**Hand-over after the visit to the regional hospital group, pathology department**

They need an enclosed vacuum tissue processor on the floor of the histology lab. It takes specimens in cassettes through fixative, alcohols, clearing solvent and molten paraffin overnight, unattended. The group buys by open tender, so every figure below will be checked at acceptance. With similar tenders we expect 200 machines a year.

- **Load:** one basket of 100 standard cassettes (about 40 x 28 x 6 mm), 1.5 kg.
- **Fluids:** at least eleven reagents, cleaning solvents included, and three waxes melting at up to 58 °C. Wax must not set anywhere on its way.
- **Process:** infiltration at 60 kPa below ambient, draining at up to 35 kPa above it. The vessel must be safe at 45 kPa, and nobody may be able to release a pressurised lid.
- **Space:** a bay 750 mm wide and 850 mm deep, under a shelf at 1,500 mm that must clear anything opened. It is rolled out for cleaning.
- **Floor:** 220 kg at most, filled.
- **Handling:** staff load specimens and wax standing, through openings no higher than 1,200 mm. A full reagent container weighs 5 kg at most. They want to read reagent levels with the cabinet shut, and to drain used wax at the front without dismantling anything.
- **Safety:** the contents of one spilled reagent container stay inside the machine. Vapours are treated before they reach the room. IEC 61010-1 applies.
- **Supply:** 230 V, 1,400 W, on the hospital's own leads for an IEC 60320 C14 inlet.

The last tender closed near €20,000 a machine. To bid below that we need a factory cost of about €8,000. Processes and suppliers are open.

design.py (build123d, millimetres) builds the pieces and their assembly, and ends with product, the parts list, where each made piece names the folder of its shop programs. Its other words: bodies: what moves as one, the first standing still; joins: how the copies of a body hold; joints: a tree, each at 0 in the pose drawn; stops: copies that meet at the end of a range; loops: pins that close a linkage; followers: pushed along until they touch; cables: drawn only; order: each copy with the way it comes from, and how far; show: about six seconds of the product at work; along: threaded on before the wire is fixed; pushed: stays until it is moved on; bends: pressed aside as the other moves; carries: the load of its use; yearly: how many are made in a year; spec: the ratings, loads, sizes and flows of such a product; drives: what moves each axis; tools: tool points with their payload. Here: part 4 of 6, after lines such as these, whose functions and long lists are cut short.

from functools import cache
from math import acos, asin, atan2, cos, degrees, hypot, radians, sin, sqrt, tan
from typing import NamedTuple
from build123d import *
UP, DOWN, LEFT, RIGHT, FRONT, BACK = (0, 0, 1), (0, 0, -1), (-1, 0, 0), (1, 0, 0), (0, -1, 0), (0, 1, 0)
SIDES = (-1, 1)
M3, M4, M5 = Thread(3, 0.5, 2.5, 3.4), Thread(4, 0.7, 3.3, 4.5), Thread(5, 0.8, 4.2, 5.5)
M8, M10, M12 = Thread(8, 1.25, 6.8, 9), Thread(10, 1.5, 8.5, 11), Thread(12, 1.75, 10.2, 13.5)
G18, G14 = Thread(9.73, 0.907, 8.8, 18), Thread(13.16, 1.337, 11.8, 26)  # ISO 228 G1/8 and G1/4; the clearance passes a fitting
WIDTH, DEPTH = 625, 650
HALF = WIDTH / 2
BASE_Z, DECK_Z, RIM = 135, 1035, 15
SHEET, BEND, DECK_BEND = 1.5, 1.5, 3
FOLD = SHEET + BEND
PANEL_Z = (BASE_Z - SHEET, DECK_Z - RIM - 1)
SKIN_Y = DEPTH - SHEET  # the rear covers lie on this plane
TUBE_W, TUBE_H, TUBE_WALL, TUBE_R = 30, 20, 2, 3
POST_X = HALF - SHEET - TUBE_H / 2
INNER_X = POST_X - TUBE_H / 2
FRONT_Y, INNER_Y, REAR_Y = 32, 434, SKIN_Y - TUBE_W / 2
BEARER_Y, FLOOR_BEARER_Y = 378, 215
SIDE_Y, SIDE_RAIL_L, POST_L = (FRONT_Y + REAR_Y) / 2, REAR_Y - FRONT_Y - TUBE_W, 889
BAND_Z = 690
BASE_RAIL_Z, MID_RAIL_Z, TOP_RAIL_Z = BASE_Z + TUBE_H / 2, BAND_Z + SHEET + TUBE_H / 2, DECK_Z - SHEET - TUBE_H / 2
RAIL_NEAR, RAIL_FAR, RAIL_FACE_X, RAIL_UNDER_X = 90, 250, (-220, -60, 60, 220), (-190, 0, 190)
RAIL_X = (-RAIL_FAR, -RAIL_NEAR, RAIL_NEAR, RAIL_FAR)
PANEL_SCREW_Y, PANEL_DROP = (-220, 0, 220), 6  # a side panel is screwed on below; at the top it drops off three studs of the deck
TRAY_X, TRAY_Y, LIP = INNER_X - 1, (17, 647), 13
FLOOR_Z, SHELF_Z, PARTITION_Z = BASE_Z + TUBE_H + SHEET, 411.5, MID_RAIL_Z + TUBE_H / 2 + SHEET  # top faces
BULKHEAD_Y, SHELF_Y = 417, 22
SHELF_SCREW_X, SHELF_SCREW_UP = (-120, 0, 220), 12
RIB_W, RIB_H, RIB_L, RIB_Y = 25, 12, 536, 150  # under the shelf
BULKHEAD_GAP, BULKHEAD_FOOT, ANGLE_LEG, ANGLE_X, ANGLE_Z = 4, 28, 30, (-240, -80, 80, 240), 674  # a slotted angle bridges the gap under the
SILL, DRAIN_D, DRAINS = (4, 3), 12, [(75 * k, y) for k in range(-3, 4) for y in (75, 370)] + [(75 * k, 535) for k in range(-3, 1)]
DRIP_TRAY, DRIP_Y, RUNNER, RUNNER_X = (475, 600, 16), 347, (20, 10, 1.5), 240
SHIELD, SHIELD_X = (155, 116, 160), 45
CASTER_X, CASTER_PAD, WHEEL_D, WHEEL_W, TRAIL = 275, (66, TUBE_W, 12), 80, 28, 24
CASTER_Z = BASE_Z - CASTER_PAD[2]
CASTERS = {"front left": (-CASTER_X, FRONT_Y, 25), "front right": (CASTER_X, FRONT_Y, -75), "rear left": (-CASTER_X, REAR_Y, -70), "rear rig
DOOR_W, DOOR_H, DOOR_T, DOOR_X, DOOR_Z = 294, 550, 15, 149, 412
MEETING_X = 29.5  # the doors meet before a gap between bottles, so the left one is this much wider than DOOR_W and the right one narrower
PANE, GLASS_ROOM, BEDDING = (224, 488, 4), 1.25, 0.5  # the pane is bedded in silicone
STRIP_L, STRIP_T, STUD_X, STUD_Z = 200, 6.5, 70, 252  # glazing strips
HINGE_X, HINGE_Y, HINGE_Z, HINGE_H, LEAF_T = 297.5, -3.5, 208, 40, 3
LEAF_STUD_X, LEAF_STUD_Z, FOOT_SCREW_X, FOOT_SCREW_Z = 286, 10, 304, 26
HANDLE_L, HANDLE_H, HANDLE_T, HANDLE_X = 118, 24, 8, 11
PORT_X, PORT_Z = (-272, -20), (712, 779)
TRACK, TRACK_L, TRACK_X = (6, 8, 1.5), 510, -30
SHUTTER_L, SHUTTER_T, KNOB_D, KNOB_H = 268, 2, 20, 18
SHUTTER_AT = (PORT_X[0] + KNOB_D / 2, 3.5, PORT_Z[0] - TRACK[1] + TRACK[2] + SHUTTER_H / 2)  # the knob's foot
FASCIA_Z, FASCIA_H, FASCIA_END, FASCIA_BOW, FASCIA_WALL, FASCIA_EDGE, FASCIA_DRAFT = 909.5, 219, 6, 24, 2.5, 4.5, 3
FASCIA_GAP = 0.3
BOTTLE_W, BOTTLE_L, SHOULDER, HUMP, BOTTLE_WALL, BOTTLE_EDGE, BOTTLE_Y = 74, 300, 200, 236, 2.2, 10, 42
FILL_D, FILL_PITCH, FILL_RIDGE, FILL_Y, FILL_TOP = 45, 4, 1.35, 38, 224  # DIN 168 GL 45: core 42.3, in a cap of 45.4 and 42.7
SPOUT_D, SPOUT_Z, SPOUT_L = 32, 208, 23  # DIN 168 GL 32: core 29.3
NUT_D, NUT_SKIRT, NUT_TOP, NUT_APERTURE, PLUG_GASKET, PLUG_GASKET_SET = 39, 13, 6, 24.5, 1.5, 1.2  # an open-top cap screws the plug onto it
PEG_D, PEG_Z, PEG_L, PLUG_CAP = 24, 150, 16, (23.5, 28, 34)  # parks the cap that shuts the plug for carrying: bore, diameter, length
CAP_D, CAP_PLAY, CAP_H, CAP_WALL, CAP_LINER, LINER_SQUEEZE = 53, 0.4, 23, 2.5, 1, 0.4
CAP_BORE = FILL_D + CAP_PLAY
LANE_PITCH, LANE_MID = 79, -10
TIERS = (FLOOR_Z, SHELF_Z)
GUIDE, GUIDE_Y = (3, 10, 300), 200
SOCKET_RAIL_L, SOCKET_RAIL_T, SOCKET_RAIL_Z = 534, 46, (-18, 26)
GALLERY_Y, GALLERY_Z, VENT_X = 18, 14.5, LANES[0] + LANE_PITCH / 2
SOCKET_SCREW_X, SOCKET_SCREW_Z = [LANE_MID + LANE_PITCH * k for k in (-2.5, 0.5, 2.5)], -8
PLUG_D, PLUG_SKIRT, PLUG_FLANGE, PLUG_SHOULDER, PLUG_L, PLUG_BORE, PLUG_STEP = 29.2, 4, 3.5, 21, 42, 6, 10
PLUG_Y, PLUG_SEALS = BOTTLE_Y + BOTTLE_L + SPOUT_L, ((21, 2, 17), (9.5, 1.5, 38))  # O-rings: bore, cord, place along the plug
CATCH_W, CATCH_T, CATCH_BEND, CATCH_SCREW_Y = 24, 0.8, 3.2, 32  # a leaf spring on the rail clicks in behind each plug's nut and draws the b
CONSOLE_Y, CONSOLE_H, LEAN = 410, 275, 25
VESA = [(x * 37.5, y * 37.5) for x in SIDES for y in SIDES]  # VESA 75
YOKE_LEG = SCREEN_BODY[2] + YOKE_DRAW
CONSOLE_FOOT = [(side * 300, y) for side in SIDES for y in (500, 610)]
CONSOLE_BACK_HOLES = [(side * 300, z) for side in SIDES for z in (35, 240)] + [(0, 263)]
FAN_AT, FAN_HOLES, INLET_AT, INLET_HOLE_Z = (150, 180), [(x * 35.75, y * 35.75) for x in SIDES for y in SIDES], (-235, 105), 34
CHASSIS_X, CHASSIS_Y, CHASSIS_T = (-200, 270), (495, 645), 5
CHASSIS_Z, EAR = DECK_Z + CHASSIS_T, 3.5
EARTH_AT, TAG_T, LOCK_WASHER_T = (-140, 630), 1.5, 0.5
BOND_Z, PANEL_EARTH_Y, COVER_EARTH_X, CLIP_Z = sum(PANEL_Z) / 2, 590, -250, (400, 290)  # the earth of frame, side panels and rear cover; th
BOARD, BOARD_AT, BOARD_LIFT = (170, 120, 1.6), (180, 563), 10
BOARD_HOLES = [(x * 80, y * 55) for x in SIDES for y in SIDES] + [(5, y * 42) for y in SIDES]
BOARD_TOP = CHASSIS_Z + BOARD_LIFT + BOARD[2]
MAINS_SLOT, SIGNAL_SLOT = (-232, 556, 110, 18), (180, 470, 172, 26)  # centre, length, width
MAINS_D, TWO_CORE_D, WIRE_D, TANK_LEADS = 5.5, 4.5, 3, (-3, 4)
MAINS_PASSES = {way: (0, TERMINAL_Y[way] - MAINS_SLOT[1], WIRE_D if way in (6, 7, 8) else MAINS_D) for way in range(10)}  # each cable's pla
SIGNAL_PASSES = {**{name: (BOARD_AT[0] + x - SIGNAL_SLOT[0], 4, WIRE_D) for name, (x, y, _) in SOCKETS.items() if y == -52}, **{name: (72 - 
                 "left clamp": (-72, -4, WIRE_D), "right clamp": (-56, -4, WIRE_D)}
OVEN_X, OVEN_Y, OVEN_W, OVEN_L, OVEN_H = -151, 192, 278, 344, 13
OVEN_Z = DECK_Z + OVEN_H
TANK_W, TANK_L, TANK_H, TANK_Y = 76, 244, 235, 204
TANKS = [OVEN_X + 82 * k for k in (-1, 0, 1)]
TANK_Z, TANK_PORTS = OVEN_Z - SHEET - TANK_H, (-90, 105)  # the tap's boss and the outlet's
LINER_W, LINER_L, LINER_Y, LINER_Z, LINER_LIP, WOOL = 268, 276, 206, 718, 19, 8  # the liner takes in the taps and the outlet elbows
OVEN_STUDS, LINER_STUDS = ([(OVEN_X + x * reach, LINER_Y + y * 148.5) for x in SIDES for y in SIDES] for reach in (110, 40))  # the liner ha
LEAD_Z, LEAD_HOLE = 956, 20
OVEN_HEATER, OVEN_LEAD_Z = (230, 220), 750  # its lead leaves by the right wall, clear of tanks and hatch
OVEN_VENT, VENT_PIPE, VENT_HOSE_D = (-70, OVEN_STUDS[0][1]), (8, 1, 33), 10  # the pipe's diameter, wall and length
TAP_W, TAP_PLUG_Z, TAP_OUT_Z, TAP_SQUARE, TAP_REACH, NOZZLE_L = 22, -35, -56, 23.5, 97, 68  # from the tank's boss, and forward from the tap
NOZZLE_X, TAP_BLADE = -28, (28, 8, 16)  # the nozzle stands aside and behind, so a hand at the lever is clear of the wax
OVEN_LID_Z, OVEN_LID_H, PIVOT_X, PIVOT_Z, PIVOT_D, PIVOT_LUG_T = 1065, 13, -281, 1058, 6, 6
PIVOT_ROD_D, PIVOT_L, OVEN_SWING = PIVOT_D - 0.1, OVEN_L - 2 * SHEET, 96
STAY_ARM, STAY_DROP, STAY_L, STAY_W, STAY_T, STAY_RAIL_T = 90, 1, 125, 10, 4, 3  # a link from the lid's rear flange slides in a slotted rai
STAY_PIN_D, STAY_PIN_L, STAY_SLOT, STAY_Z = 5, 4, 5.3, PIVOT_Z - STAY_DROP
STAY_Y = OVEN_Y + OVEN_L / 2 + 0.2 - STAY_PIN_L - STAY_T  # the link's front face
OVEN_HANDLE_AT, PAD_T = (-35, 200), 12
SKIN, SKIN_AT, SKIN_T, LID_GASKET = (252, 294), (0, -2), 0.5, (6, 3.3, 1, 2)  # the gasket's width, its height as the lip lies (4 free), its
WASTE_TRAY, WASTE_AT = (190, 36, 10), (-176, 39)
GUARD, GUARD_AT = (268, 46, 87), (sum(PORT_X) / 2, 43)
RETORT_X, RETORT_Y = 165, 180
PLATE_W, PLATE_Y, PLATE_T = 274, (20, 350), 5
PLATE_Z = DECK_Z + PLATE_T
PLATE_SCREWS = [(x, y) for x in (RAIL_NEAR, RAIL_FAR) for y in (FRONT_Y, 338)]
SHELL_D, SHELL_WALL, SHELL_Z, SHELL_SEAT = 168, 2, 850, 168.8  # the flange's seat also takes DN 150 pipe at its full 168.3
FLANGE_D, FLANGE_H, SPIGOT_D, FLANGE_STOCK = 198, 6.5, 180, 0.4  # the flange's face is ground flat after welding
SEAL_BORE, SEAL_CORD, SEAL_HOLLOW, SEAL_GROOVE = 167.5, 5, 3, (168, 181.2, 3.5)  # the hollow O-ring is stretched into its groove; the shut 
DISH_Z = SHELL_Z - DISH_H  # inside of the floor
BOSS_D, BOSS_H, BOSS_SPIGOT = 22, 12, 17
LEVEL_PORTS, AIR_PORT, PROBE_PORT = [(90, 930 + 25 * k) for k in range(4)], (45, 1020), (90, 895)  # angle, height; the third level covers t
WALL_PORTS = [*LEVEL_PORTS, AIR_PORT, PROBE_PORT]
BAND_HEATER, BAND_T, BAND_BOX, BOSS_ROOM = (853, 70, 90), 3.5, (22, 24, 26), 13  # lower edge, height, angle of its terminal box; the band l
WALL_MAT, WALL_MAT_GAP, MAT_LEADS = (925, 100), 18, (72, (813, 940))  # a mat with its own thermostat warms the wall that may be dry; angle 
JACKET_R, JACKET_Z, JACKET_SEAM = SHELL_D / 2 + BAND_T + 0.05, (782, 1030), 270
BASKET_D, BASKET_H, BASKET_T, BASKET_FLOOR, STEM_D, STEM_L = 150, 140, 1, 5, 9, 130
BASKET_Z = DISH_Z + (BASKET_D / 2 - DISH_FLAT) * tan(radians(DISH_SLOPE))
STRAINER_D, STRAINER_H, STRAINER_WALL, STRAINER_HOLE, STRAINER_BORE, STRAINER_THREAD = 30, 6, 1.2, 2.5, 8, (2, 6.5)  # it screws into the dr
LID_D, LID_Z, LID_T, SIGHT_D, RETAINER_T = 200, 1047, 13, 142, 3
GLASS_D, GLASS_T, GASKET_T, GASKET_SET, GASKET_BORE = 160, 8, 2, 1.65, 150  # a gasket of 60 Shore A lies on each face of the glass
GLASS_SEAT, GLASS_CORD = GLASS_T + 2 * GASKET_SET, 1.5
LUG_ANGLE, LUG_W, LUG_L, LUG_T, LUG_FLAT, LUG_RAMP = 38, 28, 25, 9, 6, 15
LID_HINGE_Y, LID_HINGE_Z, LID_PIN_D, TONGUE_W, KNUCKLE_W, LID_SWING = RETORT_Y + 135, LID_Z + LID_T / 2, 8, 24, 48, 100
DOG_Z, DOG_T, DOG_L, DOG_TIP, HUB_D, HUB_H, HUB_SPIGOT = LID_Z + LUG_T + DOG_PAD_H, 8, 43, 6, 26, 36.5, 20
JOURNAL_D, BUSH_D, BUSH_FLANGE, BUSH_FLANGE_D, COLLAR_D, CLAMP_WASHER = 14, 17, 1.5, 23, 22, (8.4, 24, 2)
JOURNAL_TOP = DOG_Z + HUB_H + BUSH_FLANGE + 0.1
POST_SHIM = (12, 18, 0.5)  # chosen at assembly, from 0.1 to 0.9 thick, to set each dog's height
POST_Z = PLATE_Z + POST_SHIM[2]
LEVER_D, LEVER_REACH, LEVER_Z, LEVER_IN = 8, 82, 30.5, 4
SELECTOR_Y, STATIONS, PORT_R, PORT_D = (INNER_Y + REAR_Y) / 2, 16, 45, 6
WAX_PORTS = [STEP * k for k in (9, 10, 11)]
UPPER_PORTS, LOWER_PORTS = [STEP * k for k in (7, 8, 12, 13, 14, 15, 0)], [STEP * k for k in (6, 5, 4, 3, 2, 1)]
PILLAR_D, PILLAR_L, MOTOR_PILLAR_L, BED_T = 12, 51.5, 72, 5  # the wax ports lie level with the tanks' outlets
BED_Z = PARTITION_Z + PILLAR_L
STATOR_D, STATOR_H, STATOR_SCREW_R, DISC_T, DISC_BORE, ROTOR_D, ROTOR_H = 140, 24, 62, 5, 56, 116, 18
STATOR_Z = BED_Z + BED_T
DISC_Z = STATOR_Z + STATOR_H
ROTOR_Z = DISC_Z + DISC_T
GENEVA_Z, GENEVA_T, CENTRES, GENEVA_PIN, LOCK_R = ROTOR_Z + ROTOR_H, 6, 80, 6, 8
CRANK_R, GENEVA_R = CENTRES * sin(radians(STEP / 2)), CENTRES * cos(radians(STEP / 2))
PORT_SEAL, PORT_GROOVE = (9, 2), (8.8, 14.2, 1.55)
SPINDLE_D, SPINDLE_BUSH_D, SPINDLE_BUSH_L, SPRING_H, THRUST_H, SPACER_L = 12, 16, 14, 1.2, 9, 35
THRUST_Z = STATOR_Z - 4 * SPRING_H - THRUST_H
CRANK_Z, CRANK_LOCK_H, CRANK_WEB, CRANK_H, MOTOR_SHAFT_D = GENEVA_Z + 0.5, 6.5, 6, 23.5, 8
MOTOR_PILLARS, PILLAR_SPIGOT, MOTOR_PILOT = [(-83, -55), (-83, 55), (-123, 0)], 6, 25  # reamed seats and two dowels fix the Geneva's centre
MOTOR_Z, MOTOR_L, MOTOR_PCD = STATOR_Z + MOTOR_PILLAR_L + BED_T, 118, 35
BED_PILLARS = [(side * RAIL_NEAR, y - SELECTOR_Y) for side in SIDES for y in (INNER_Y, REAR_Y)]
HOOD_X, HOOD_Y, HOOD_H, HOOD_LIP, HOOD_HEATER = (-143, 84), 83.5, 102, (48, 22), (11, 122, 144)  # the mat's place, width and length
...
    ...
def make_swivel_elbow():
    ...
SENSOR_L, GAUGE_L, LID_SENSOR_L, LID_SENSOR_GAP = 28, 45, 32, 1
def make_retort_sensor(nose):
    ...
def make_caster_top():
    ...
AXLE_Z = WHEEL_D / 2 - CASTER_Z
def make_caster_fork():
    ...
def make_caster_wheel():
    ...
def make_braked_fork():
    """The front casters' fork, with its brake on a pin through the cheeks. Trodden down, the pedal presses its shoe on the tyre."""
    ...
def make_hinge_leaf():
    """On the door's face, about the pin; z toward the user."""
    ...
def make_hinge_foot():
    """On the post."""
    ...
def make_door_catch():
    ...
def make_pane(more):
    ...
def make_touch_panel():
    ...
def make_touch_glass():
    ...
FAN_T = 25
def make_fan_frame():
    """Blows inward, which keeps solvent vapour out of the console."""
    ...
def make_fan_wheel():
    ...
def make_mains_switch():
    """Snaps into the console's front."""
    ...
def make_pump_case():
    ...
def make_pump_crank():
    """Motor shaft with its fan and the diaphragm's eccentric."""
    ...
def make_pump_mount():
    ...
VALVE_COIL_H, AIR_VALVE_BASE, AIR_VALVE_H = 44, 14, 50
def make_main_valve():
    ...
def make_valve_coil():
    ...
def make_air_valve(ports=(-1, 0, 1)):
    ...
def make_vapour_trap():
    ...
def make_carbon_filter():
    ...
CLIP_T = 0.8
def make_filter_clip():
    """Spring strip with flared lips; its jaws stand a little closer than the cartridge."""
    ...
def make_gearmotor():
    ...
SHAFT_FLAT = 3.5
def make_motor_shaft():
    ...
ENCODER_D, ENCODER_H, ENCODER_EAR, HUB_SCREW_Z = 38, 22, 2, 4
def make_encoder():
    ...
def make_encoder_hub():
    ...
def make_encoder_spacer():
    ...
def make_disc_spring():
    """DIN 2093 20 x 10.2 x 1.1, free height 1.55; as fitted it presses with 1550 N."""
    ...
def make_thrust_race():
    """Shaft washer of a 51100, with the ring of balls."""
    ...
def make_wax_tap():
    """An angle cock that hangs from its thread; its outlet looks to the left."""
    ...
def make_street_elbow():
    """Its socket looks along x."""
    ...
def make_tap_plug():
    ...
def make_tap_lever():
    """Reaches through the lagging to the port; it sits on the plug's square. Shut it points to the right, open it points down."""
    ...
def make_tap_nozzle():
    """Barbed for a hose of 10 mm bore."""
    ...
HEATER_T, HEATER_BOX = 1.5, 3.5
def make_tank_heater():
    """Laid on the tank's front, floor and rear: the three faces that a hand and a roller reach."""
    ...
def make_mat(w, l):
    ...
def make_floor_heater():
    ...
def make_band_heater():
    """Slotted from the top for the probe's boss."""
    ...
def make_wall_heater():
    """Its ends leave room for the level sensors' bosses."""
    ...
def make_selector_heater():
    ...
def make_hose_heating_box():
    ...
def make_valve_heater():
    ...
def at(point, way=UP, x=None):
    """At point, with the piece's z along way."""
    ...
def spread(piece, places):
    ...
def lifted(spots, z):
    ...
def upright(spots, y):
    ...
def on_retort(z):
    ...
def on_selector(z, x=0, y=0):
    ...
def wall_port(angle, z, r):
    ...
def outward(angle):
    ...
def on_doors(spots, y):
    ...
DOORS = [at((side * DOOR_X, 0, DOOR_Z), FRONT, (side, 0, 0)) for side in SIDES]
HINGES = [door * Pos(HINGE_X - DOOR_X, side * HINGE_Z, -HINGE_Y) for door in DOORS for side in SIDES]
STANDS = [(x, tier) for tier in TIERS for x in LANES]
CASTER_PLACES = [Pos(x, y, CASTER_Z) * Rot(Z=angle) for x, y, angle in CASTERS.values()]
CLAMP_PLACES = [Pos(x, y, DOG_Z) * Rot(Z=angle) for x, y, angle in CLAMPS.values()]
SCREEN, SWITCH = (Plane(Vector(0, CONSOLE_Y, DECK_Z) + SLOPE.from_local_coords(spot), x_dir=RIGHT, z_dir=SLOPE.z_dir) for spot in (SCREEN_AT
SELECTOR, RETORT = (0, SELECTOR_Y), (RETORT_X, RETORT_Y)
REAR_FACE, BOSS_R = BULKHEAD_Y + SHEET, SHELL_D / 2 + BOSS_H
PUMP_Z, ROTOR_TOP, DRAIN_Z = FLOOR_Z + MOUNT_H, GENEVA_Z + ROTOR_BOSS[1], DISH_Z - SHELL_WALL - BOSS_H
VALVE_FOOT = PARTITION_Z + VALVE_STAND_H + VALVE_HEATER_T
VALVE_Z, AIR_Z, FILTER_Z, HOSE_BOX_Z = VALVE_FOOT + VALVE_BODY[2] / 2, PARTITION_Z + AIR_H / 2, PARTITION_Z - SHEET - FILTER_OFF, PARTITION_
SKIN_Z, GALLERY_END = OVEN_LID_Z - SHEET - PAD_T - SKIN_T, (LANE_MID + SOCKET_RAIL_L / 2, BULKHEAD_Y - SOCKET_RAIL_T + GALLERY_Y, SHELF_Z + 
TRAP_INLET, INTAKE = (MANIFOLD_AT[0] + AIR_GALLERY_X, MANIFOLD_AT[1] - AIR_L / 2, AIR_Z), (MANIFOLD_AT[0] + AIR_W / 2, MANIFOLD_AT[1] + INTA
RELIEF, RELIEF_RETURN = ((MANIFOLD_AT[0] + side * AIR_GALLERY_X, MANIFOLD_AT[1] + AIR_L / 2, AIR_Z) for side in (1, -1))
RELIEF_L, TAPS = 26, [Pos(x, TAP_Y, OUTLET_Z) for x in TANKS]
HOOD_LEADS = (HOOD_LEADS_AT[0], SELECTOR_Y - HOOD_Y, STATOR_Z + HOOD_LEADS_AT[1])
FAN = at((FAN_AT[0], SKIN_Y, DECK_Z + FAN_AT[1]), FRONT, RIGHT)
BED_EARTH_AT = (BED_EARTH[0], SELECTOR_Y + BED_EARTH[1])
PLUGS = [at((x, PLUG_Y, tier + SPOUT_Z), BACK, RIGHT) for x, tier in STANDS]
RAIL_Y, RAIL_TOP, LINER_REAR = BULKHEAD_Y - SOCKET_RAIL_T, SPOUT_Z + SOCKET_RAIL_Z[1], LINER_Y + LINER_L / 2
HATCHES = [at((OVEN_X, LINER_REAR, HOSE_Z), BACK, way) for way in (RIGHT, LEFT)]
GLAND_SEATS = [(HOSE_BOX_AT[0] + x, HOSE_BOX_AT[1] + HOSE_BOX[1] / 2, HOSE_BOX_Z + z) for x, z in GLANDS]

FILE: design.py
STAY_PINS = [(PIVOT_X + STAY_TRAVEL[1], STAY_Y, STAY_Z), (PIVOT_X + STAY_ARM, STAY_Y + STAY_T, STAY_Z)]  # in the rail, in the lid
INLET_SCREWS = [(INLET_AT[0], DECK_Z + INLET_AT[1] + side * INLET_HOLE_Z) for side in SIDES]
SHELF_SCREWS, ANGLE_SCREWS = [(x, SHELF_Z + SHELF_SCREW_UP) for x in SHELF_SCREW_X], [(x, ANGLE_Z) for x in ANGLE_X]
M4X6, M4X8, M4X10, M5X8, M5X12, M5X16 = (f"ISO7380 M{size}" for size in ("4x6", "4x8", "4x10", "5x8", "5x12", "5x16"))
SCREWS = {  # standard, the side it is driven from, places; those of the pump, selector and hinges go in with thread locker, and pipe threads with sealant
    "Tray screw": (M5X12, UP, lifted([(x, REAR_Y) for x in RAIL_X[::3]], FLOOR_Z)),
    "Bulkhead foot screw": (M5X12, UP, lifted([(x, INNER_Y) for x in RAIL_X], FLOOR_Z + SHEET)),
    "Bulkhead head screw": (M5X12, DOWN, lifted([(x, INNER_Y) for x in RAIL_UNDER_X], BAND_Z)),
    "Socket rail screw": (M5X16, BACK, upright([(x, tier + SPOUT_Z + SOCKET_SCREW_Z) for tier in TIERS for x in SOCKET_SCREW_X], REAR_FACE)),
    "Catch screw": (M4X10, UP, [(x, RAIL_Y + CATCH_SCREW_Y, tier + RAIL_TOP + CATCH_T) for x, tier in STANDS]),
    "Shelf screw": (M4X8, BACK, upright(SHELF_SCREWS, REAR_FACE)),
    "Angle screw": (M4X8, BACK, upright(ANGLE_SCREWS, REAR_FACE + SHEET)),
    "Clip screw": (M4X6, DOWN, lifted(CLIPS, PARTITION_Z - SHEET - CLIP_T)),
    "Pump screw": ("ISO7380 M5x6", DOWN, lifted(shifted(PUMP_FEET, PUMP_AT), FLOOR_Z - SHEET)),
    "Partition screw": (M5X12, UP, lifted(PARTITION_SCREWS, PARTITION_Z)),
    "Valve screw": (M5X8, DOWN, lifted(TRAP_SCREWS + shifted(MANIFOLD_SCREWS, MANIFOLD_AT), PARTITION_Z - SHEET)),
    "Valve stand screw": ("ISO4762 M5x80", DOWN, lifted(VALVE_SCREWS, PARTITION_Z - SHEET)),
    "Box screw": ("ISO7380 M5x25", DOWN, lifted(HOSE_BOX_SCREWS, PARTITION_Z - SHEET)),
    "Air valve screw": ("ISO4762 M3x20", UP, lifted(shifted([(side * AIR_VALVE_SCREW_X, y) for y in AIR_VALVE_Y for side in SIDES], MANIFOLD_AT), PARTITION_Z + AIR_H + AIR_VALVE_BASE)),
    "Stator screw": (M5X12, DOWN, lifted(shifted(STATOR_SCREWS, SELECTOR), BED_Z)),
    "Geneva screw": (M5X12, UP, lifted(shifted(ROTOR_SCREWS, SELECTOR), GENEVA_Z + GENEVA_T)),
    "Encoder screw": ("ISO7380 M3x8", DOWN, lifted(shifted(SPACERS, SELECTOR), STATOR_Z - SPACER_L - ENCODER_EAR)),
    "Motor screw": (M4X10, DOWN, lifted(shifted(MOTOR_SCREWS, (-CENTRES, SELECTOR_Y)), MOTOR_Z - BED_T)),
    "Hood screw": (M4X6, UP, lifted(shifted(HOOD_SCREWS, SELECTOR), STATOR_Z + SHEET)),
    "Bed screw": ("ISO10642 M5x12", UP, lifted(shifted(BED_PILLARS, SELECTOR), STATOR_Z)),
    "Tap screw": ("ISO4762 M4x80", FRONT, upright([(x, OUTLET_Z + TAP_PLUG_Z) for x in TANKS], TAP_Y - TAP_REACH)),
    "Fascia screw": ("TAPPING 4.2x13", BACK, upright(BLOCKS, SHEET)),
    "Shutter screw": (M4X10, BACK, [(SHUTTER_AT[0], SHUTTER_AT[1] + SHUTTER_T, SHUTTER_AT[2])]),
    "Front plate screw": (M5X12, DOWN, [(x, FRONT_Y, BAND_Z) for x in RAIL_UNDER_X[::2]]),
    "Front plate peg": ("ISO4762 M5x10", DOWN, [(x, FRONT_Y, TOP_RAIL_Z - TUBE_H / 2) for x in RAIL_UNDER_X[::2]]),
    "Door handle screw": (M4X8, BACK, [(x + MEETING_X, y, z) for x, y, z in on_doors(DOOR_HANDLE_SCREWS, SHEET)]),
    "Hinge screw": (M5X12, FRONT, on_doors([(FOOT_SCREW_X - DOOR_X, side * HINGE_Z + end * FOOT_SCREW_Z) for side in SIDES for end in SIDES], FRONT_Y - TUBE_W / 2 - SHEET)),
    "Panel screw": (M5X12, DOWN, lifted(PANEL_STUDS, PANEL_Z[0])),
    "Retort front screw": ("ISO10642 M5x16", UP, lifted(PLATE_SCREWS[::2], PLATE_Z)),
    "Retort rear screw": ("ISO10642 M5x12", UP, lifted(PLATE_SCREWS[1::2], PLATE_Z)),
    "Retainer screw": ("ISO10642 M4x8", UP, lifted(shifted(RETAINER_SCREWS, RETORT), LID_Z + LID_T + RETAINER_T)),
    "Oven handle screw": (M4X8, DOWN, lifted(OVEN_HANDLE_SCREWS, OVEN_LID_Z - SHEET)),
    "Front pivot screw": ("ISO7380 M3x8", FRONT, [(PIVOT_X, OVEN_Y - OVEN_L / 2, PIVOT_Z)]),
    "Rear pivot screw": ("ISO7380 M3x8", BACK, [(PIVOT_X, OVEN_Y + OVEN_L / 2, PIVOT_Z)]),
    "Deck screw": (M5X12, UP, [(RAIL_X[0], REAR_Y, DECK_Z)]),
    "Electrics plate screw": (M5X16, UP, lifted([(x, REAR_Y) for x in RAIL_X[1:]], CHASSIS_Z)),
    "Electrics screw": (M4X8, UP, lifted(CHASSIS_SCREWS, CHASSIS_Z + EAR)),
    "Earth screw": (M4X6, UP, lifted([EARTH_AT], CHASSIS_Z + TAG_T + LOCK_WASHER_T) + lifted([BED_EARTH_AT], STATOR_Z + TAG_T + LOCK_WASHER_T)),
    "Left earth screw": (M4X6, RIGHT, [(TAG_T + LOCK_WASHER_T - INNER_X, REAR_Y, BOND_Z)]),
    "Right earth screw": (M4X6, LEFT, [(INNER_X - TAG_T - LOCK_WASHER_T, REAR_Y, BOND_Z)]),
    "Board screw": ("ISO7380 M3x16", UP, lifted(shifted(BOARD_HOLES, BOARD_AT), BOARD_TOP)),
    "Yoke screw": (M4X8, tuple(-SCREEN.z_dir), [tuple(SCREEN.from_local_coords((u, v, -YOKE_LEG - SHEET))) for u, v in VESA]),
    "Console screw": (M4X8, UP, lifted(CONSOLE_FOOT, DECK_Z + SHEET)),
    "Fan screw": ("ISO7380 M4x35", BACK, upright(shifted(FAN_HOLES, (FAN_AT[0], DECK_Z + FAN_AT[1])), DEPTH)),
    "Inlet screw": (M4X10, BACK, upright(INLET_SCREWS, DEPTH + 3)),
    "Console back screw": (M4X8, BACK, upright(shifted(CONSOLE_BACK_HOLES, (0, DECK_Z)), DEPTH)),
    "Rear cover screw": (M5X12, BACK, upright([(x, z) for x in RAIL_FACE_X[::3] for z in (BASE_RAIL_Z, MID_RAIL_Z, TOP_RAIL_Z)], DEPTH)),
}


def under(name, grip, *picks):
    """Where these screws enter the frame, and the side they come from."""
    _, way, spots = SCREWS[name]
    return [(Vector(spots[k]) - Vector(way) * grip, way) for k in picks or range(len(spots))]


CATCHES = [(x, FRONT_Y - TUBE_W / 2, BASE_RAIL_Z) for x in RAIL_FACE_X[1:3]]
PILLAR_FEET = [(spot, UP) for spot in lifted(shifted(BED_PILLARS, SELECTOR), PARTITION_Z - SHEET)]
RIVET_NUTS = [(tube, *seat) for tube, seats in {
    "Front post-1": under("Hinge screw", SHEET, 0, 1, 2, 3), "Front post-2": under("Hinge screw", SHEET, 4, 5, 6, 7),
    "Side rail-1": under("Panel screw", SHEET, 0, 1, 2), "Side rail-4": under("Panel screw", SHEET, 3, 4, 5),
    "Base rail-1": [(spot, FRONT) for spot in CATCHES],
    "Base rail-2": under("Tray screw", SHEET) + under("Rear cover screw", SHEET, 0, 3),
    "Cross rail-1": under("Bulkhead foot screw", 2 * SHEET),
    "Cross rail-2": under("Partition screw", SHEET, 4) + under("Front plate screw", SHEET),
    "Cross rail-3": under("Partition screw", SHEET, 0, 2) + PILLAR_FEET[::2] + under("Bulkhead head screw", SHEET),
    "Cross rail-4": under("Partition screw", SHEET, 1, 3) + PILLAR_FEET[1::2] + under("Rear cover screw", SHEET, 1, 4),
    "Cross rail-5": under("Retort front screw", PLATE_T + SHEET) + under("Front plate peg", 0),
    "Cross rail-6": under("Deck screw", SHEET) + under("Electrics plate screw", CHASSIS_T + SHEET) + under("Rear cover screw", SHEET, 2, 5),
}.items() for seat in seats]


def screws(name):
    code, way, spots = SCREWS[name]
    return spread(make_screw(code), [at(spot, way) for spot in spots])


if __name__ == "__main__":
    nut_m4, clinch_m4, handle, boss, disc = make_nut(4, 7, 3.2), make_clinch_nut(4), make_handle(), make_weld_boss(), make_basket_disc()
    fitting, elbow, dowel = make_fitting(G18, 13, 13, FITTING_L), make_elbow(G18, 13), make_pin(4, 10)
    one_cable, one_wire, vent_hose = (make_grommet(LEAD_HOLE, LEAD_HOLE, [(0, 0, d)]) for d in (MAINS_D, WIRE_D, VENT_HOSE_D))
    stud_m4, sensor = make_stud(4, 12), make_pin(M8.d, LID_SENSOR_L)
    assembly = Compound(children=[
        *spread(make_front_post(), [Pos(side * POST_X, FRONT_Y, BASE_Z) * Rot(Z=90 - 90 * side) for side in SIDES]),  # Front post
        *spread(make_rear_post(), [Pos(side * POST_X, REAR_Y, BASE_Z) * Rot(Z=90 - 90 * side) for side in SIDES]),  # Rear post
        *spread(make_side_rail(), [at((side * POST_X, SIDE_Y, face - way[2] * TUBE_W / 2), way, RIGHT) for side in SIDES for face, way in ((BASE_Z, DOWN), (PARTITION_Z - SHEET, UP), (PANEL_Z[1] - SHEET - PANEL_DROP, UP))]),  # Side rail
        *spread(make_ledge(), [at((side * (HALF - SHEET), SIDE_Y, SHELF_Z - SHEET), (0, -side, 0), (-side, 0, 0)) for side in SIDES]),  # Ledge
        *spread(make_base_rail(), [Pos(0, FRONT_Y, BASE_RAIL_Z) * Rot(Z=180), Pos(0, REAR_Y, BASE_RAIL_Z)]),  # Base rail
        *spread(make_cross_rail(), [Pos(0, y, z) for y, z in ((INNER_Y, BASE_RAIL_Z), (FRONT_Y, MID_RAIL_Z), (INNER_Y, MID_RAIL_Z), (REAR_Y, MID_RAIL_Z), (FRONT_Y, TOP_RAIL_Z), (REAR_Y, TOP_RAIL_Z))]),  # Cross rail
        *spread(make_bearer(), [Pos(0, FLOOR_BEARER_Y, BASE_RAIL_Z), Pos(0, BEARER_Y, DECK_Z - SHEET - TUBE_W / 2) * Rot(X=90)]),  # Bearer
        *spread(make_caster_pad(), [Pos(x, y, CASTER_Z) for x, y, _ in CASTERS.values()]),  # Caster pad
        *spread(make_drip_runner(), [at((side * RUNNER_X, DRIP_Y, BASE_Z - RUNNER[0] / 2), (-side, 0, 0), BACK) for side in SIDES]),  # Drip runner
        Pos(0, DRIP_Y, BASE_Z - RUNNER[0] + RUNNER[2]) * make_drip_tray(),  # Drip tray-1
        *spread(make_rivet_nut(), [at(spot, way) for _, spot, way in RIVET_NUTS]),  # Rivet nut
        *spread(make_caster_top(), CASTER_PLACES),  # Caster top
        *spread(make_braked_fork(), CASTER_PLACES[:2]),  # Braked fork
        *spread(make_caster_fork(), CASTER_PLACES[2:]),  # Caster fork
        *spread(make_caster_wheel(), [place * Pos(TRAIL, 0, AXLE_Z) for place in CASTER_PLACES]),  # Caster wheel
        Pos(0, 0, FLOOR_Z) * make_floor_tray(),  # Floor tray-1
        Pos(0, TRAY_Y[0] + SILL[0] / 2, FLOOR_Z) * make_floor_sill(),  # Floor sill-1
        Pos(SHIELD_X, PUMP_AT[1], FLOOR_Z) * make_pump_shield(),  # Pump shield-1
        Pos(0, 0, SHELF_Z) * make_shelf(),  # Shelf-1
        Pos(0, SHELF_Y + FOLD, SHELF_Z) * make_shelf_sill(),  # Shelf sill-1
        Pos(0, RIB_Y, SHELF_Z - SHEET - RIB_H / 2) * make_shelf_rib(),  # Shelf rib-1
        *spread(make_lane_guide(), [Pos(x + LANE_PITCH / 2, GUIDE_Y, tier) for x, tier in STANDS]),  # Lane guide
        Pos(0, BULKHEAD_Y, FLOOR_Z) * make_bulkhead(),  # Bulkhead-1
        Pos(0, REAR_FACE, ANGLE_TOP) * make_bulkhead_angle(),  # Bulkhead angle-1
        *screws("Angle screw"),  # Angle screw
        Pos(0, 0, PARTITION_Z) * make_partition(),  # Partition-1
        *spread(clinch_m4, [at(spot, FRONT) for spot in upright(SHELF_SCREWS, BULKHEAD_Y - SHEET)]),  # Shelf nut
        *spread(clinch_m4, [at(spot, FRONT) for spot in upright(ANGLE_SCREWS, BULKHEAD_Y)]),  # Bulkhead nut
        *spread(clinch_m4, [at(spot) for spot in lifted(CLIPS, PARTITION_Z)]),  # Clip nut
        *screws("Tray screw"),  # Tray screw
        *screws("Bulkhead foot screw"),  # Bulkhead foot screw
        *screws("Bulkhead head screw"),  # Bulkhead head screw
        *screws("Shelf screw"),  # Shelf screw
        *screws("Partition screw"),  # Partition screw
        *spread(make_side_panel(), [Pos(side * HALF, 0, sum(PANEL_Z) / 2) * Rot(Y=90 - 90 * side) for side in SIDES]),  # Side panel
        *screws("Panel screw"),  # Panel screw
        Pos(0, SKIN_Y, BASE_Z) * make_rear_cover(),  # Rear cover-1
        *screws("Rear cover screw"),  # Rear cover screw
        Pos(0, 0, DECK_Z) * make_deck(),  # Deck-1
        *spread(make_coaming(), [Pos(OVEN_X, LINER_Y, DECK_Z - SHEET) * Rot(Z=angle) for angle in (0, 180)]),  # Coaming
        *spread(clinch_m4, [at(spot, DOWN) for spot in lifted(CONSOLE_FOOT, DECK_Z - SHEET)]),  # Deck nut
        *spread(make_clinch_nut(5), [at(spot, DOWN) for spot in lifted(PLATE_SCREWS[1::2], DECK_Z - SHEET)]),  # Retort nut
        *spread(make_stud(5, 20), [at(spot, DOWN) for spot in lifted(PANEL_STUDS, DECK_Z)]),  # Panel stud
        Pos(*MAINS_SLOT[:2], DECK_Z) * make_grommet(MAINS_SLOT[3], MAINS_SLOT[2], MAINS_PASSES.values()),  # Mains grommet-1
        Pos(*SIGNAL_SLOT[:2], DECK_Z) * make_grommet(*SIGNAL_SLOT[2:], SIGNAL_PASSES.values()),  # Signal grommet-1
        *screws("Deck screw"),  # Deck screw

        Pos(0, 0, BAND_Z) * make_front_plate(),  # Front plate-1
        *spread(make_shutter_track(), [at((TRACK_X, SHEET + TRACK[0] / 2, z - way[2] * TRACK[1]), way, RIGHT) for z, way in zip(PORT_Z, (UP, DOWN))]),  # Shutter track
        Pos(*SHUTTER_AT) * make_shutter(),  # Shutter-1
        at(SHUTTER_AT, FRONT) * make_knob(),  # Knob-1
        *screws("Shutter screw"),  # Shutter screw
        at((0, -FASCIA_GAP, FASCIA_Z), FRONT, RIGHT) * make_fascia(),  # Fascia-1
        *spread(make_fascia_block(), [at((x, 0, z), FRONT, (x, 0, 0)) for x, z in BLOCKS]),  # Fascia block
        *screws("Fascia screw"),  # Fascia screw
        *screws("Front plate screw"),  # Front plate screw
        *screws("Front plate peg"),  # Front plate peg

        DOORS[0] * make_left_door(),  # Left door-1
        DOORS[1] * make_right_door(),  # Right door-1
        DOORS[0] * make_left_door_bezel(),  # Left door bezel-1
        DOORS[1] * make_right_door_bezel(),  # Right door bezel-1
        DOORS[0] * Pos(Z=-SHEET - PANE[2]) * make_pane(MEETING_X),  # Left door pane-1
        DOORS[1] * Pos(Z=-SHEET - PANE[2]) * make_pane(-MEETING_X),  # Right door pane-1
        *spread(make_glazing_strip(), [door * at((0, side * STUD_Z, -SHEET), DOWN, (side, 0, 0)) for door in DOORS for side in SIDES]),  # Glazing strip
        *spread(stud_m4, [at(spot, BACK) for spot in on_doors(GLAZING_STUDS, 0)]),  # Glazing stud
        *spread(nut_m4, [at(spot, BACK) for spot in on_doors(GLAZING_STUDS, SHEET + STRIP_T)]),  # Glazing nut
        *spread(handle, [Pos(MEETING_X, 0, 0) * door * Pos(HANDLE_X - DOOR_X, 0) * Rot(Z=90) for door in DOORS]),  # Handle
        *screws("Door handle screw"),  # Door handle screw
        *spread(make_hinge_leaf(), HINGES),  # Hinge leaf
        *spread(make_hinge_foot(), HINGES),  # Hinge foot
        *spread(nut_m4, [at(spot, BACK) for spot in on_doors(LEAF_STUDS, SHEET)]),  # Hinge nut
        *screws("Hinge screw"),  # Hinge screw
        *spread(make_door_catch(), [at(spot, FRONT) for spot in CATCHES]),  # Door catch

        *spread(make_bottle(), [Pos(x, BOTTLE_Y, tier) for x, tier in STANDS]),  # Bottle
        *spread(make_bottle_cap(), [Pos(x, BOTTLE_Y + FILL_Y, tier + FILL_TOP) for x, tier in STANDS]),  # Bottle cap
        *spread(make_pin(CAP_BORE, CAP_LINER + LINER_SQUEEZE, 0.1), [Pos(x, BOTTLE_Y + FILL_Y, tier + FILL_TOP - LINER_SQUEEZE) for x, tier in STANDS]),  # Cap liner
        *spread(make_bottle_plug(), PLUGS),  # Bottle plug
        *spread(make_ring(SPOUT_D - 2 * (FILL_RIDGE + BOTTLE_WALL + 0.35), PLUG_D, PLUG_GASKET), [plug * Pos(Z=PLUG_GASKET_SET - PLUG_GASKET) for plug in PLUGS]),  # Plug gasket
        *spread(make_plug_nut(), PLUGS),  # Plug nut
        *spread(make_plug_cap(), [at((x, BOTTLE_Y + BOTTLE_L + 2, tier + PEG_Z), BACK) for x, tier in STANDS]),  # Plug cap
        *spread(make_o_ring(*PLUG_SEALS[0][:2]), [at((x, PLUG_Y + PLUG_SEALS[0][2], tier + SPOUT_Z), BACK) for x, tier in STANDS]),  # Vent seal
        *spread(make_o_ring(*PLUG_SEALS[1][:2]), [at((x, PLUG_Y + PLUG_SEALS[1][2], tier + SPOUT_Z), BACK) for x, tier in STANDS]),  # Liquid seal
        *spread(make_socket_rail(), [Pos(LANE_MID, RAIL_Y, tier + SPOUT_Z) for tier in TIERS]),  # Socket rail
        *screws("Socket rail screw"),  # Socket rail screw
        *spread(make_bottle_catch(), [Pos(x, RAIL_Y, tier + RAIL_TOP) for x, tier in STANDS]),  # Bottle catch
        *screws("Catch screw"),  # Catch screw
        *spread(make_set_screw(G18.d, 8), [at((LANE_MID + side * SOCKET_RAIL_L / 2, GALLERY_END[1], tier + SPOUT_Z + GALLERY_Z), (side, 0, 0)) for side, tier in ((-1, FLOOR_Z), (-1, SHELF_Z), (1, FLOOR_Z))]),  # Gallery plug
        *spread(fitting, [at((x, BULKHEAD_Y, tier + SPOUT_Z), BACK) for x, tier in STANDS]),  # Socket fitting
        *spread(elbow, [at((VENT_X, BULKHEAD_Y, tier + SPOUT_Z + GALLERY_Z), BACK, way) for tier, way in zip(TIERS, (UP, DOWN))] + [at(GALLERY_END, RIGHT, FRONT)]),  # Vent elbow
        *spread(make_filter_clip(), [at(spot, DOWN, RIGHT) for spot in lifted(CLIPS, PARTITION_Z - SHEET)]),  # Filter clip
        *screws("Clip screw"),  # Clip screw
        *spread(make_carbon_filter(), [at((x, FILTER_Y, FILTER_Z), LEFT) for x in FILTER_X]),  # Carbon filter
        Pos(*VENT_HOSE_AT, PARTITION_Z) * vent_hose,  # Vent grommet-1

        Pos(*PUMP_AT, PUMP_Z) * make_pump_case(),  # Pump case-1
        Pos(*PUMP_AT, PUMP_Z + PUMP_AXIS) * make_pump_crank(),  # Pump crank-1
        *spread(make_pump_mount(), [Pos(x, y, FLOOR_Z) for x, y in shifted(PUMP_FEET, PUMP_AT)]),  # Pump mount
        *spread(make_lock_nut(5), [Pos(x, y, PUMP_Z + PUMP_FOOT) for x, y in shifted(PUMP_FEET, PUMP_AT)]),  # Pump nut
        *screws("Pump screw"),  # Pump screw
        Pos(*PUMP_LEAD_AT, PARTITION_Z) * one_cable,  # Pump grommet-1
        *spread(make_cable_clip(), [at((-INNER_X, REAR_Y, z), RIGHT, UP) for z in CLIP_Z]),  # Cable clip
        Pos(*FRAME_LEAD_AT, PARTITION_Z) * one_wire,  # Earth grommet-1
        Pos(*MANIFOLD_AT, PARTITION_Z) * make_air_manifold(),  # Air manifold-1
        Pos(MANIFOLD_AT[0], MANIFOLD_AT[1] + AIR_VALVE_Y[0], PARTITION_Z + AIR_H) * make_air_valve(SIDES),  # Vent valve-1
        *spread(make_air_valve(), [Pos(MANIFOLD_AT[0], MANIFOLD_AT[1] + y, PARTITION_Z + AIR_H) for y in AIR_VALVE_Y[1:]]),  # Air valve
        *screws("Air valve screw"),  # Air valve screw
        *spread(fitting, [at(spot, DOWN) for spot in lifted(shifted(MANIFOLD_FEEDS, MANIFOLD_AT), PARTITION_Z)]),  # Manifold fitting

        at(TRAP_INLET, FRONT) * fitting,  # Manifold fitting-4
        *spread(elbow, [at(INTAKE, RIGHT, FRONT), at(RELIEF_RETURN, BACK, UP)]),  # Manifold elbow
        at(RELIEF, BACK) * make_fitting(G18, 14, 14, RELIEF_L, 4),  # Relief valve-1
        Pos(MANIFOLD_AT[0] + AIR_GALLERY_X, MANIFOLD_AT[1] + GAUGE_Y, PARTITION_Z + AIR_H) * make_fitting(G18, 19, 19, GAUGE_L, 0),  # Pressure sensor-1
        Pos(*TRAP_AT, PARTITION_Z) * make_vapour_trap(),  # Vapour trap-1
        Pos(*VALVE_AT, PARTITION_Z) * make_valve_stand(),  # Valve stand-1
        Pos(*VALVE_AT, VALVE_FOOT) * make_main_valve(),  # Main valve-1
        Pos(*VALVE_AT, VALVE_FOOT + VALVE_BODY[2]) * make_valve_coil(),  # Main valve coil-1
        Pos(*VALVE_AT, PARTITION_Z + VALVE_STAND_H) * make_valve_heater(),  # Valve heater-1
        *spread(make_valve_lagging(), [at((VALVE_AT[0] + side * VALVE_BODY[0] / 2, VALVE_AT[1], VALVE_Z), (side, 0, 0), BACK) for side in SIDES]),  # Valve lagging
        *screws("Valve stand screw"),  # Valve stand screw
        *spread(make_fitting(G14, 17, 15, FITTING_L), [at((VALVE_AT[0], VALVE_AT[1] + side * VALVE_BODY[1] / 2, VALVE_Z), (0, side, 0)) for side in SIDES]),  # Valve fitting
        *screws("Valve screw"),  # Valve screw
        Pos(*WASTE_AT, PARTITION_Z) * make_waste_tray(),  # Waste tray-1
        Pos(*GUARD_AT, PARTITION_Z) * make_tap_guard(),  # Tap guard-1
        Pos(*HOSE_BOX_AT, HOSE_BOX_Z) * make_hose_heating_box(),  # Hose heating box-1
        *spread(make_gland(), [at(seat, BACK) for seat in GLAND_SEATS]),  # Cable gland
        *spread(make_ring(5.3, 10, HOSE_BOX_LIFT), [at(spot) for spot in lifted(HOSE_BOX_SCREWS, PARTITION_Z)]),  # Box spacer
        *screws("Box screw"),  # Box screw

        *spread(make_pillar(), [on_selector(PARTITION_Z, x, y) for x, y in BED_PILLARS]),  # Pillar
        *spread(make_motor_pillar(), [on_selector(STATOR_Z, x, y) for x, y in MOTOR_PILLARS]),  # Motor pillar
        *spread(make_lock_nut(5), [at(spot, way) for z, way in ((BED_Z, DOWN), (MOTOR_Z, UP)) for spot in lifted(shifted(MOTOR_PILLARS, SELECTOR), z)]),  # Pillar nut
        on_selector(BED_Z) * make_selector_bed(),  # Selector bed-1
        on_selector(STATOR_Z) * make_selector_stator(),  # Selector stator-1
        on_selector(STATOR_Z) * make_spindle_bush(),  # Spindle bush-1
        *spread(dowel, [on_selector(ROTOR_Z - 4, x, y) for x, y in DOWELS]),  # Disc dowel
        *spread(dowel, [on_selector(STATOR_Z - 4, x, y) for x, y in BED_DOWELS]),  # Bed dowel
        on_selector(DISC_Z) * make_seal_disc(),  # Seal disc-1
        on_selector(ROTOR_Z) * make_selector_rotor(),  # Selector rotor-1
        on_selector(ROTOR_Z + PORT_GROOVE[2] / 2, PORT_R) * make_o_ring(*PORT_SEAL),  # Port seal-1
        at((ROTOR_D / 2, SELECTOR_Y, ROTOR_Z + ROTOR_H / 2), RIGHT) * make_set_screw(M8.d, 8),  # Rotor plug-1
        on_selector(SPINDLE_Z) * make_spindle(),  # Spindle-1
        *spread(make_disc_spring(), [on_selector(STATOR_Z - 2 * SPRING_H * (k // 2 + k % 2)) * Rot(X=180 * (1 - k % 2)) for k in range(4)]),  # Disc spring
        on_selector(THRUST_Z + THRUST_H - 2.75) * make_ring(11, 24, 2.75),  # Thrust washer-1
        on_selector(THRUST_Z) * make_thrust_race(),  # Thrust race-1
        *spread(make_nut(10, 16, 5), [on_selector(THRUST_Z - 5 * k) for k in (1, 2)]),  # Spindle nut
        *spread(make_encoder_spacer(), [on_selector(STATOR_Z, x, y) * Rot(X=180) for x, y in SPACERS]),  # Encoder spacer
        on_selector(STATOR_Z - SPACER_L) * make_encoder(),  # Encoder-1
        on_selector(STATOR_Z - SPACER_L) * make_encoder_hub(),  # Encoder hub-1
        at((SPINDLE_TIP_D / 2 + 4, SELECTOR_Y, STATOR_Z - SPACER_L + HUB_SCREW_Z), RIGHT) * make_set_screw(M3.d, 4),  # Hub screw-1
        on_selector(GENEVA_Z) * make_geneva_wheel(),  # Geneva wheel-1
        on_selector(ROTOR_TOP) * make_swivel_stem(),  # Swivel stem-1
        on_selector(ROTOR_TOP) * make_swivel_elbow(),  # Swivel elbow-1
        on_selector(CRANK_Z, -CENTRES) * make_geneva_crank(),  # Geneva crank-1
        on_selector(CRANK_Z + 0.5, -CENTRES - CRANK_R) * make_pin(GENEVA_PIN, 12, 0.6),  # Geneva pin-1
        at((SHAFT_FLAT + 6 - CENTRES, SELECTOR_Y, CRANK_Z + CRANK_SCREW_Z), RIGHT) * make_set_screw(M5.d, 6),  # Crank screw-1
        on_selector(MOTOR_Z - BED_T) * make_motor_plate(),  # Motor plate-1
        on_selector(MOTOR_Z, -CENTRES) * make_gearmotor(),  # Gearmotor-1
        on_selector(MOTOR_Z, -CENTRES) * make_motor_shaft(),  # Motor shaft-1
        on_selector(STATOR_Z) * Rot(Z=STATOR_MAT[0]) * make_selector_heater(),  # Selector heater-1
        on_selector(STATOR_Z) * make_selector_hood(),  # Selector hood-1
        on_selector(STATOR_Z + HOOD_H - SHEET - HEATER_T, HOOD_HEATER[0]) * make_mat(*HOOD_HEATER[1:]),  # Hood heater-1
        at(HOOD_LEADS, FRONT, RIGHT) * make_grommet(LEAD_HOLE, LEAD_HOLE, HOOD_PASSES),  # Hood grommet-1
        on_selector(STATOR_Z + HOOD_H) * make_top_lagging(),  # Top lagging-1
        at((0, SELECTOR_Y - HOOD_Y, STATOR_Z), FRONT, RIGHT) * make_front_lagging(),  # Front lagging-1
        at((0, SELECTOR_Y + HOOD_Y + WOOL, STATOR_Z), FRONT, RIGHT) * make_rear_lagging(),  # Rear lagging-1
        at((HOOD_X[0], SELECTOR_Y, STATOR_Z), LEFT, FRONT) * make_left_lagging(),  # Left lagging-1
        at((HOOD_X[1], SELECTOR_Y, STATOR_Z), RIGHT, BACK) * make_right_lagging(),  # Right lagging-1
        *spread(fitting, [at((*polar(PORT_R, a, SELECTOR), STATOR_Z), DOWN, outward(a)) for a in LOWER_PORTS + UPPER_PORTS]),  # Selector fitting
        *spread(fitting, [at((*polar(STATOR_D / 2, a, SELECTOR), STATOR_Z + STATOR_H / 2), outward(a)) for a in WAX_PORTS]),  # Wax fitting
        *screws("Stator screw"),  # Stator screw
        *screws("Geneva screw"),  # Geneva screw
        *screws("Encoder screw"),  # Encoder screw
        *screws("Motor screw"),  # Motor screw
        *screws("Hood screw"),  # Hood screw
        *screws("Bed screw"),  # Bed screw

        on_retort(DECK_Z) * make_retort_plate(),  # Retort plate-1
        on_retort(PLATE_Z) * make_retort_flange(),  # Retort flange-1
        on_retort(SHELL_Z) * make_retort_shell(),  # Retort shell-1
        on_retort(DISH_Z) * make_retort_floor(),  # Retort floor-1
        *spread(boss, [at(wall_port(a, z, SHELL_D / 2), outward(a)) for a, z in WALL_PORTS] + [at((*RETORT, DRAIN_Z + BOSS_H), DOWN)]),  # Weld boss
        on_retort(PLATE_Z + FLANGE_H - SEAL_GROOVE[2] + SEAL_CORD / 2) * make_o_ring(SEAL_BORE, SEAL_CORD, SEAL_HOLLOW),  # Lid seal-1
        on_retort(DISH_Z) * make_strainer_cup(),  # Strainer cup-1
        on_retort(DISH_Z + STRAINER_H) * make_strainer(),  # Strainer-1
        on_retort(BAND_HEATER[0]) * Rot(Z=BAND_HEATER[2]) * make_band_heater(),  # Band heater-1
        on_retort(WALL_MAT[0]) * make_wall_heater(),  # Wall heater-1
        on_retort(DISH_Z) * make_floor_heater(),  # Floor heater-1
        on_retort(JACKET_Z[0]) * make_retort_jacket(),  # Retort jacket-1
        on_retort(JACKET_Z[0]) * make_jacket_floor(),  # Jacket floor-1
        *spread(make_retort_sensor(4), [at(wall_port(a, z, BOSS_R), outward(a)) for a, z in LEVEL_PORTS]),  # Level sensor
        at(wall_port(*PROBE_PORT, BOSS_R), outward(PROBE_PORT[0])) * make_retort_sensor(2),  # Retort probe-1
        *spread(make_elbow(G14, 17), [at(wall_port(*AIR_PORT, BOSS_R), outward(AIR_PORT[0]), DOWN), at((*RETORT, DRAIN_Z), DOWN, BACK), *[at((x, OUTLET_Y, OUTLET_Z), DOWN, BACK) for x in TANKS]]),  # Elbow
        Pos(*LID_SENSOR_AT, LID_Z - LID_SENSOR_GAP - LID_SENSOR_L) * sensor,  # Lid sensor-1
        *spread(sensor, [Pos(x, y, DOG_Z - LID_SENSOR_GAP - LID_SENSOR_L) for x, y in DOG_SENSORS]),  # Clamp sensor
        *spread(make_nut(8, 13, 4), [at(spot, DOWN) for spot in lifted(SENSORS, DECK_Z)]),  # Sensor nut
        *screws("Retort front screw"),  # Retort front screw
        *screws("Retort rear screw"),  # Retort rear screw
        on_retort(BASKET_Z) * make_basket_wall(),  # Basket wall-1
        *spread(disc, [on_retort(BASKET_Z + BASKET_FLOOR + z) for z in (0, BASKET_T + STEM_L)]),  # Basket disc
        on_retort(BASKET_Z + BASKET_FLOOR + BASKET_T) * make_basket_stem(),  # Basket stem-1
        on_retort(BASKET_Z + BASKET_FLOOR + STEM_L + 2 * BASKET_T) * make_basket_knob(),  # Basket knob-1
        on_retort(LID_Z) * make_lid_ring(),  # Lid ring-1
        *spread(make_glass_gasket(), [on_retort(LID_Z + LID_T - below) for below in (GLASS_SEAT, GASKET_T)]),  # Glass gasket
        on_retort(LID_Z + LID_T - GASKET_SET - GLASS_T) * make_pin(GLASS_D, GLASS_T),  # Sight glass-1
        on_retort(LID_Z + LID_T - GLASS_SEAT / 2) * make_o_ring(GLASS_D, GLASS_CORD),  # Glass centring ring-1
        on_retort(LID_Z + LID_T) * make_glass_retainer(),  # Glass retainer-1
        *screws("Retainer screw"),  # Retainer screw
        *spread(make_lid_lug(), [at(wall_port(side * LUG_ANGLE - 90, LID_Z, LID_D / 2), outward(side * LUG_ANGLE - 90), outward(side * LUG_ANGLE)) for side in SIDES]),  # Lid lug
        Pos(RETORT_X, LID_HINGE_Y, LID_HINGE_Z) * make_lid_tongue(),  # Lid tongue-1
        Pos(RETORT_X, LID_HINGE_Y, LID_HINGE_Z) * make_hinge_block(),  # Hinge block-1
        at((RETORT_X + KNUCKLE_W / 2, LID_HINGE_Y, LID_HINGE_Z), LEFT) * make_hinge_pin(),  # Hinge pin-1
        at((RETORT_X - KNUCKLE_W / 2 - 0.25, LID_HINGE_Y, LID_HINGE_Z), LEFT, DOWN) * make_e_clip(),  # Hinge clip-1
        *spread(make_ring(*POST_SHIM), [Pos(x, y, PLATE_Z) for x, y, _ in CLAMPS.values()]),  # Post shim
        *spread(make_clamp_post(), [Pos(x, y, POST_Z) for x, y, _ in CLAMPS.values()]),  # Clamp post
        *spread(make_nut(12, 18, 10.8), [at((x, y, DECK_Z - SHEET), DOWN) for x, y, _ in CLAMPS.values()]),  # Post nut
        *spread(make_clamp_hub(), CLAMP_PLACES),  # Clamp hub
        *spread(make_clamp_bush(), CLAMP_PLACES),  # Clamp bush
        *spread(make_clamp_dog(), CLAMP_PLACES),  # Clamp dog
        *spread(make_dog_pad(), [place * Pos(X=DOG_L) for place in CLAMP_PLACES]),  # Dog pad
        *spread(make_clamp_lever(), [place * at((LEVER_REACH - LEVER_L, 0, LEVER_Z), RIGHT) for place in CLAMP_PLACES]),  # Clamp lever
        *spread(make_ring(*CLAMP_WASHER), [Pos(x, y, JOURNAL_TOP) for x, y, _ in CLAMPS.values()]),  # Clamp washer
        *spread(make_dome_nut(), [Pos(x, y, JOURNAL_TOP + CLAMP_WASHER[2]) for x, y, _ in CLAMPS.values()]),  # Dome nut
        *spread(make_clamp_stop(), [Pos(x, y, PLATE_Z) for x, y in STOPS]),  # Clamp stop

        Pos(OVEN_X, OVEN_Y, OVEN_Z) * make_oven_top(),  # Oven top-1
        Pos(*OVEN_VENT, OVEN_Z - VENT_PIPE[2]) * make_vent_pipe(),  # Vent pipe-1
        *spread(make_tank_floor(), [Pos(x, TANK_Y, TANK_Z) for x in TANKS]),  # Tank floor
        *spread(make_tank_wall(), [Pos(x, TANK_Y, TANK_Z) * Rot(Z=angle) for x in TANKS for angle in (0, 180)]),  # Tank wall
        *spread(boss, [at((x, y, TANK_Z), DOWN) for x in TANKS for y in (TAP_Y, OUTLET_Y)]),  # Weld boss
        *spread(make_tank_heater(), [Pos(x, TANK_Y, TANK_Z) for x in TANKS]),  # Tank heater
        *spread(make_wax_tap(), TAPS),  # Wax tap
        *spread(make_tap_plug(), [tap * Pos(Z=TAP_PLUG_Z) for tap in TAPS]),  # Tap plug
        *spread(make_tap_lever(), [tap * Pos(Z=TAP_PLUG_Z) for tap in TAPS]),  # Tap lever
        *screws("Tap screw"),  # Tap screw
        *spread(make_street_elbow(), [tap * at((-TAP_W / 2, 0, TAP_OUT_Z), LEFT, FRONT) for tap in TAPS]),  # Tap elbow
        *spread(make_tap_nozzle(), [tap * at((NOZZLE_X, -TAP_W / 2, TAP_OUT_Z), FRONT, RIGHT) for tap in TAPS]),  # Tap nozzle
        Pos(OVEN_X, LINER_Y, LINER_Z) * make_liner_floor(),  # Liner floor-1
        Pos(OVEN_X, LINER_Y, LINER_Z) * Rot(Z=180) * make_liner_front(),  # Liner front-1
        Pos(OVEN_X, LINER_Y, LINER_Z) * make_liner_back(),  # Liner back-1
        Pos(OVEN_X, LINER_Y, LINER_Z + SHEET) * make_floor_insulation(),  # Floor insulation-1
        Pos(OVEN_X, LINER_Y, LINER_Z + SHEET + WOOL) * make_mat(*OVEN_HEATER),  # Oven heater-1
        Pos(OVEN_X - LINER_W / 2 + SHEET, LINER_Y, LINER_Z + SHEET + WOOL) * Rot(Z=90) * make_wall_insulation(),  # Wall insulation-1
        Pos(OVEN_X + LINER_W / 2 - SHEET, LINER_Y, LINER_Z + SHEET + WOOL) * Rot(Z=270) * make_right_insulation(),  # Right insulation-1
        Pos(OVEN_X, LINER_Y - LINER_L / 2 + SHEET + WOOL, LINER_Z + SHEET + WOOL) * make_front_insulation(),  # Front insulation-1
        Pos(OVEN_X, LINER_Y + LINER_L / 2 - SHEET, LINER_Z + SHEET + WOOL) * make_rear_insulation(),  # Rear insulation-1
        *spread(make_grommet(LEAD_HOLE, LEAD_HOLE, zip(TANK_LEADS, (0, 0), (MAINS_D, WIRE_D))), [at(spot, BACK, RIGHT) for spot in upright(LINER_GROMMETS, LINER_REAR)]),  # Oven grommet
        at((OVEN_X + LINER_W / 2, LINER_Y, OVEN_LEAD_Z), RIGHT) * one_cable,  # Heater grommet-1
        *spread(make_oven_hatch(), HATCHES),  # Oven hatch
        *spread(make_hatch_pad(), [hatch * Pos(Z=-WOOL) for hatch in HATCHES]),  # Hatch pad
        *spread(stud_m4, [at(spot, BACK) for spot in upright(HATCH_STUDS, LINER_REAR - SHEET)]),  # Hatch stud
        *spread(nut_m4, [at(spot, BACK) for spot in upright(HATCH_STUDS, LINER_REAR + SHEET)]),  # Hatch nut
        *spread(stud_m4, [at(spot, DOWN) for spot in lifted(LINER_STUDS, DECK_Z)]),  # Liner stud
        *spread(nut_m4, [at(spot, DOWN) for spot in lifted(LINER_STUDS, DECK_Z - 2 * SHEET)]),  # Liner nut
        *spread(make_stud(4, 25), [at(spot, DOWN) for spot in lifted(OVEN_STUDS, OVEN_Z)]),  # Oven stud
        *spread(nut_m4, [at(spot, DOWN) for spot in lifted(OVEN_STUDS, DECK_Z - 2 * SHEET)]),  # Oven nut
        *spread(make_pivot_lug(), [Pos(PIVOT_X, OVEN_Y + side * ((PIVOT_L - PIVOT_LUG_T) / 2 - 0.4), PIVOT_Z) for side in SIDES]),  # Pivot lug
        at((PIVOT_X, OVEN_Y, PIVOT_Z), BACK) * make_pivot_rod(),  # Pivot rod-1
        Pos(PIVOT_X, OVEN_Y, PIVOT_Z) * make_oven_lid(),  # Oven lid-1
        Pos(OVEN_X, OVEN_Y, OVEN_LID_Z - SHEET - PAD_T) * make_lid_pad(),  # Lid pad-1
        Pos(OVEN_X, OVEN_Y, SKIN_Z) * make_lid_skin(),  # Lid skin-1
        Pos(OVEN_X, OVEN_Y, SKIN_Z - LID_GASKET[1]) * make_lid_gasket(),  # Lid gasket-1
        Pos(*OVEN_HANDLE_AT, OVEN_LID_Z) * Rot(Z=90) * handle,  # Handle-3
        *screws("Oven handle screw"),  # Oven handle screw
        *screws("Front pivot screw"),  # Front pivot screw
        *screws("Rear pivot screw"),  # Rear pivot screw
        Pos(PIVOT_X, STAY_Y - (STAY_PIN_L - STAY_RAIL_T) / 2, STAY_Z) * make_stay_rail(),  # Stay rail-1
        Pos(PIVOT_X + STAY_ARM, STAY_Y, STAY_Z) * make_stay_link(),  # Stay link-1
        *spread(make_shoulder_screw(), [at(spot, way) for spot, way in zip(STAY_PINS, (FRONT, BACK))]),  # Stay screw

        Pos(0, CONSOLE_Y, DECK_Z) * make_console(),  # Console-1
        *spread(clinch_m4, [at(spot, FRONT) for spot in upright(shifted(CONSOLE_BACK_HOLES, (0, DECK_Z)), SKIN_Y - SHEET)]),  # Console nut
        *screws("Console screw"),  # Console screw
        SCREEN.location * make_touch_panel(),  # Touch panel-1
        SCREEN.location * make_touch_glass(),  # Touch glass-1
        SWITCH.location * make_mains_switch(),  # Mains switch-1
        SCREEN.location * Pos(Z=-YOKE_LEG - SHEET) * make_screen_yoke(),  # Screen yoke-1
        *screws("Yoke screw"),  # Yoke screw
        Pos(0, SKIN_Y, DECK_Z) * make_console_back(),  # Console back-1
        *screws("Console back screw"),  # Console back screw
        FAN * make_fan_frame(),  # Fan frame-1
        FAN * make_fan_wheel(),  # Fan wheel-1
        *screws("Fan screw"),  # Fan screw
        *spread(make_lock_nut(4), [FAN * Pos(u, v, FAN_T) for u, v in FAN_HOLES]),  # Fan nut
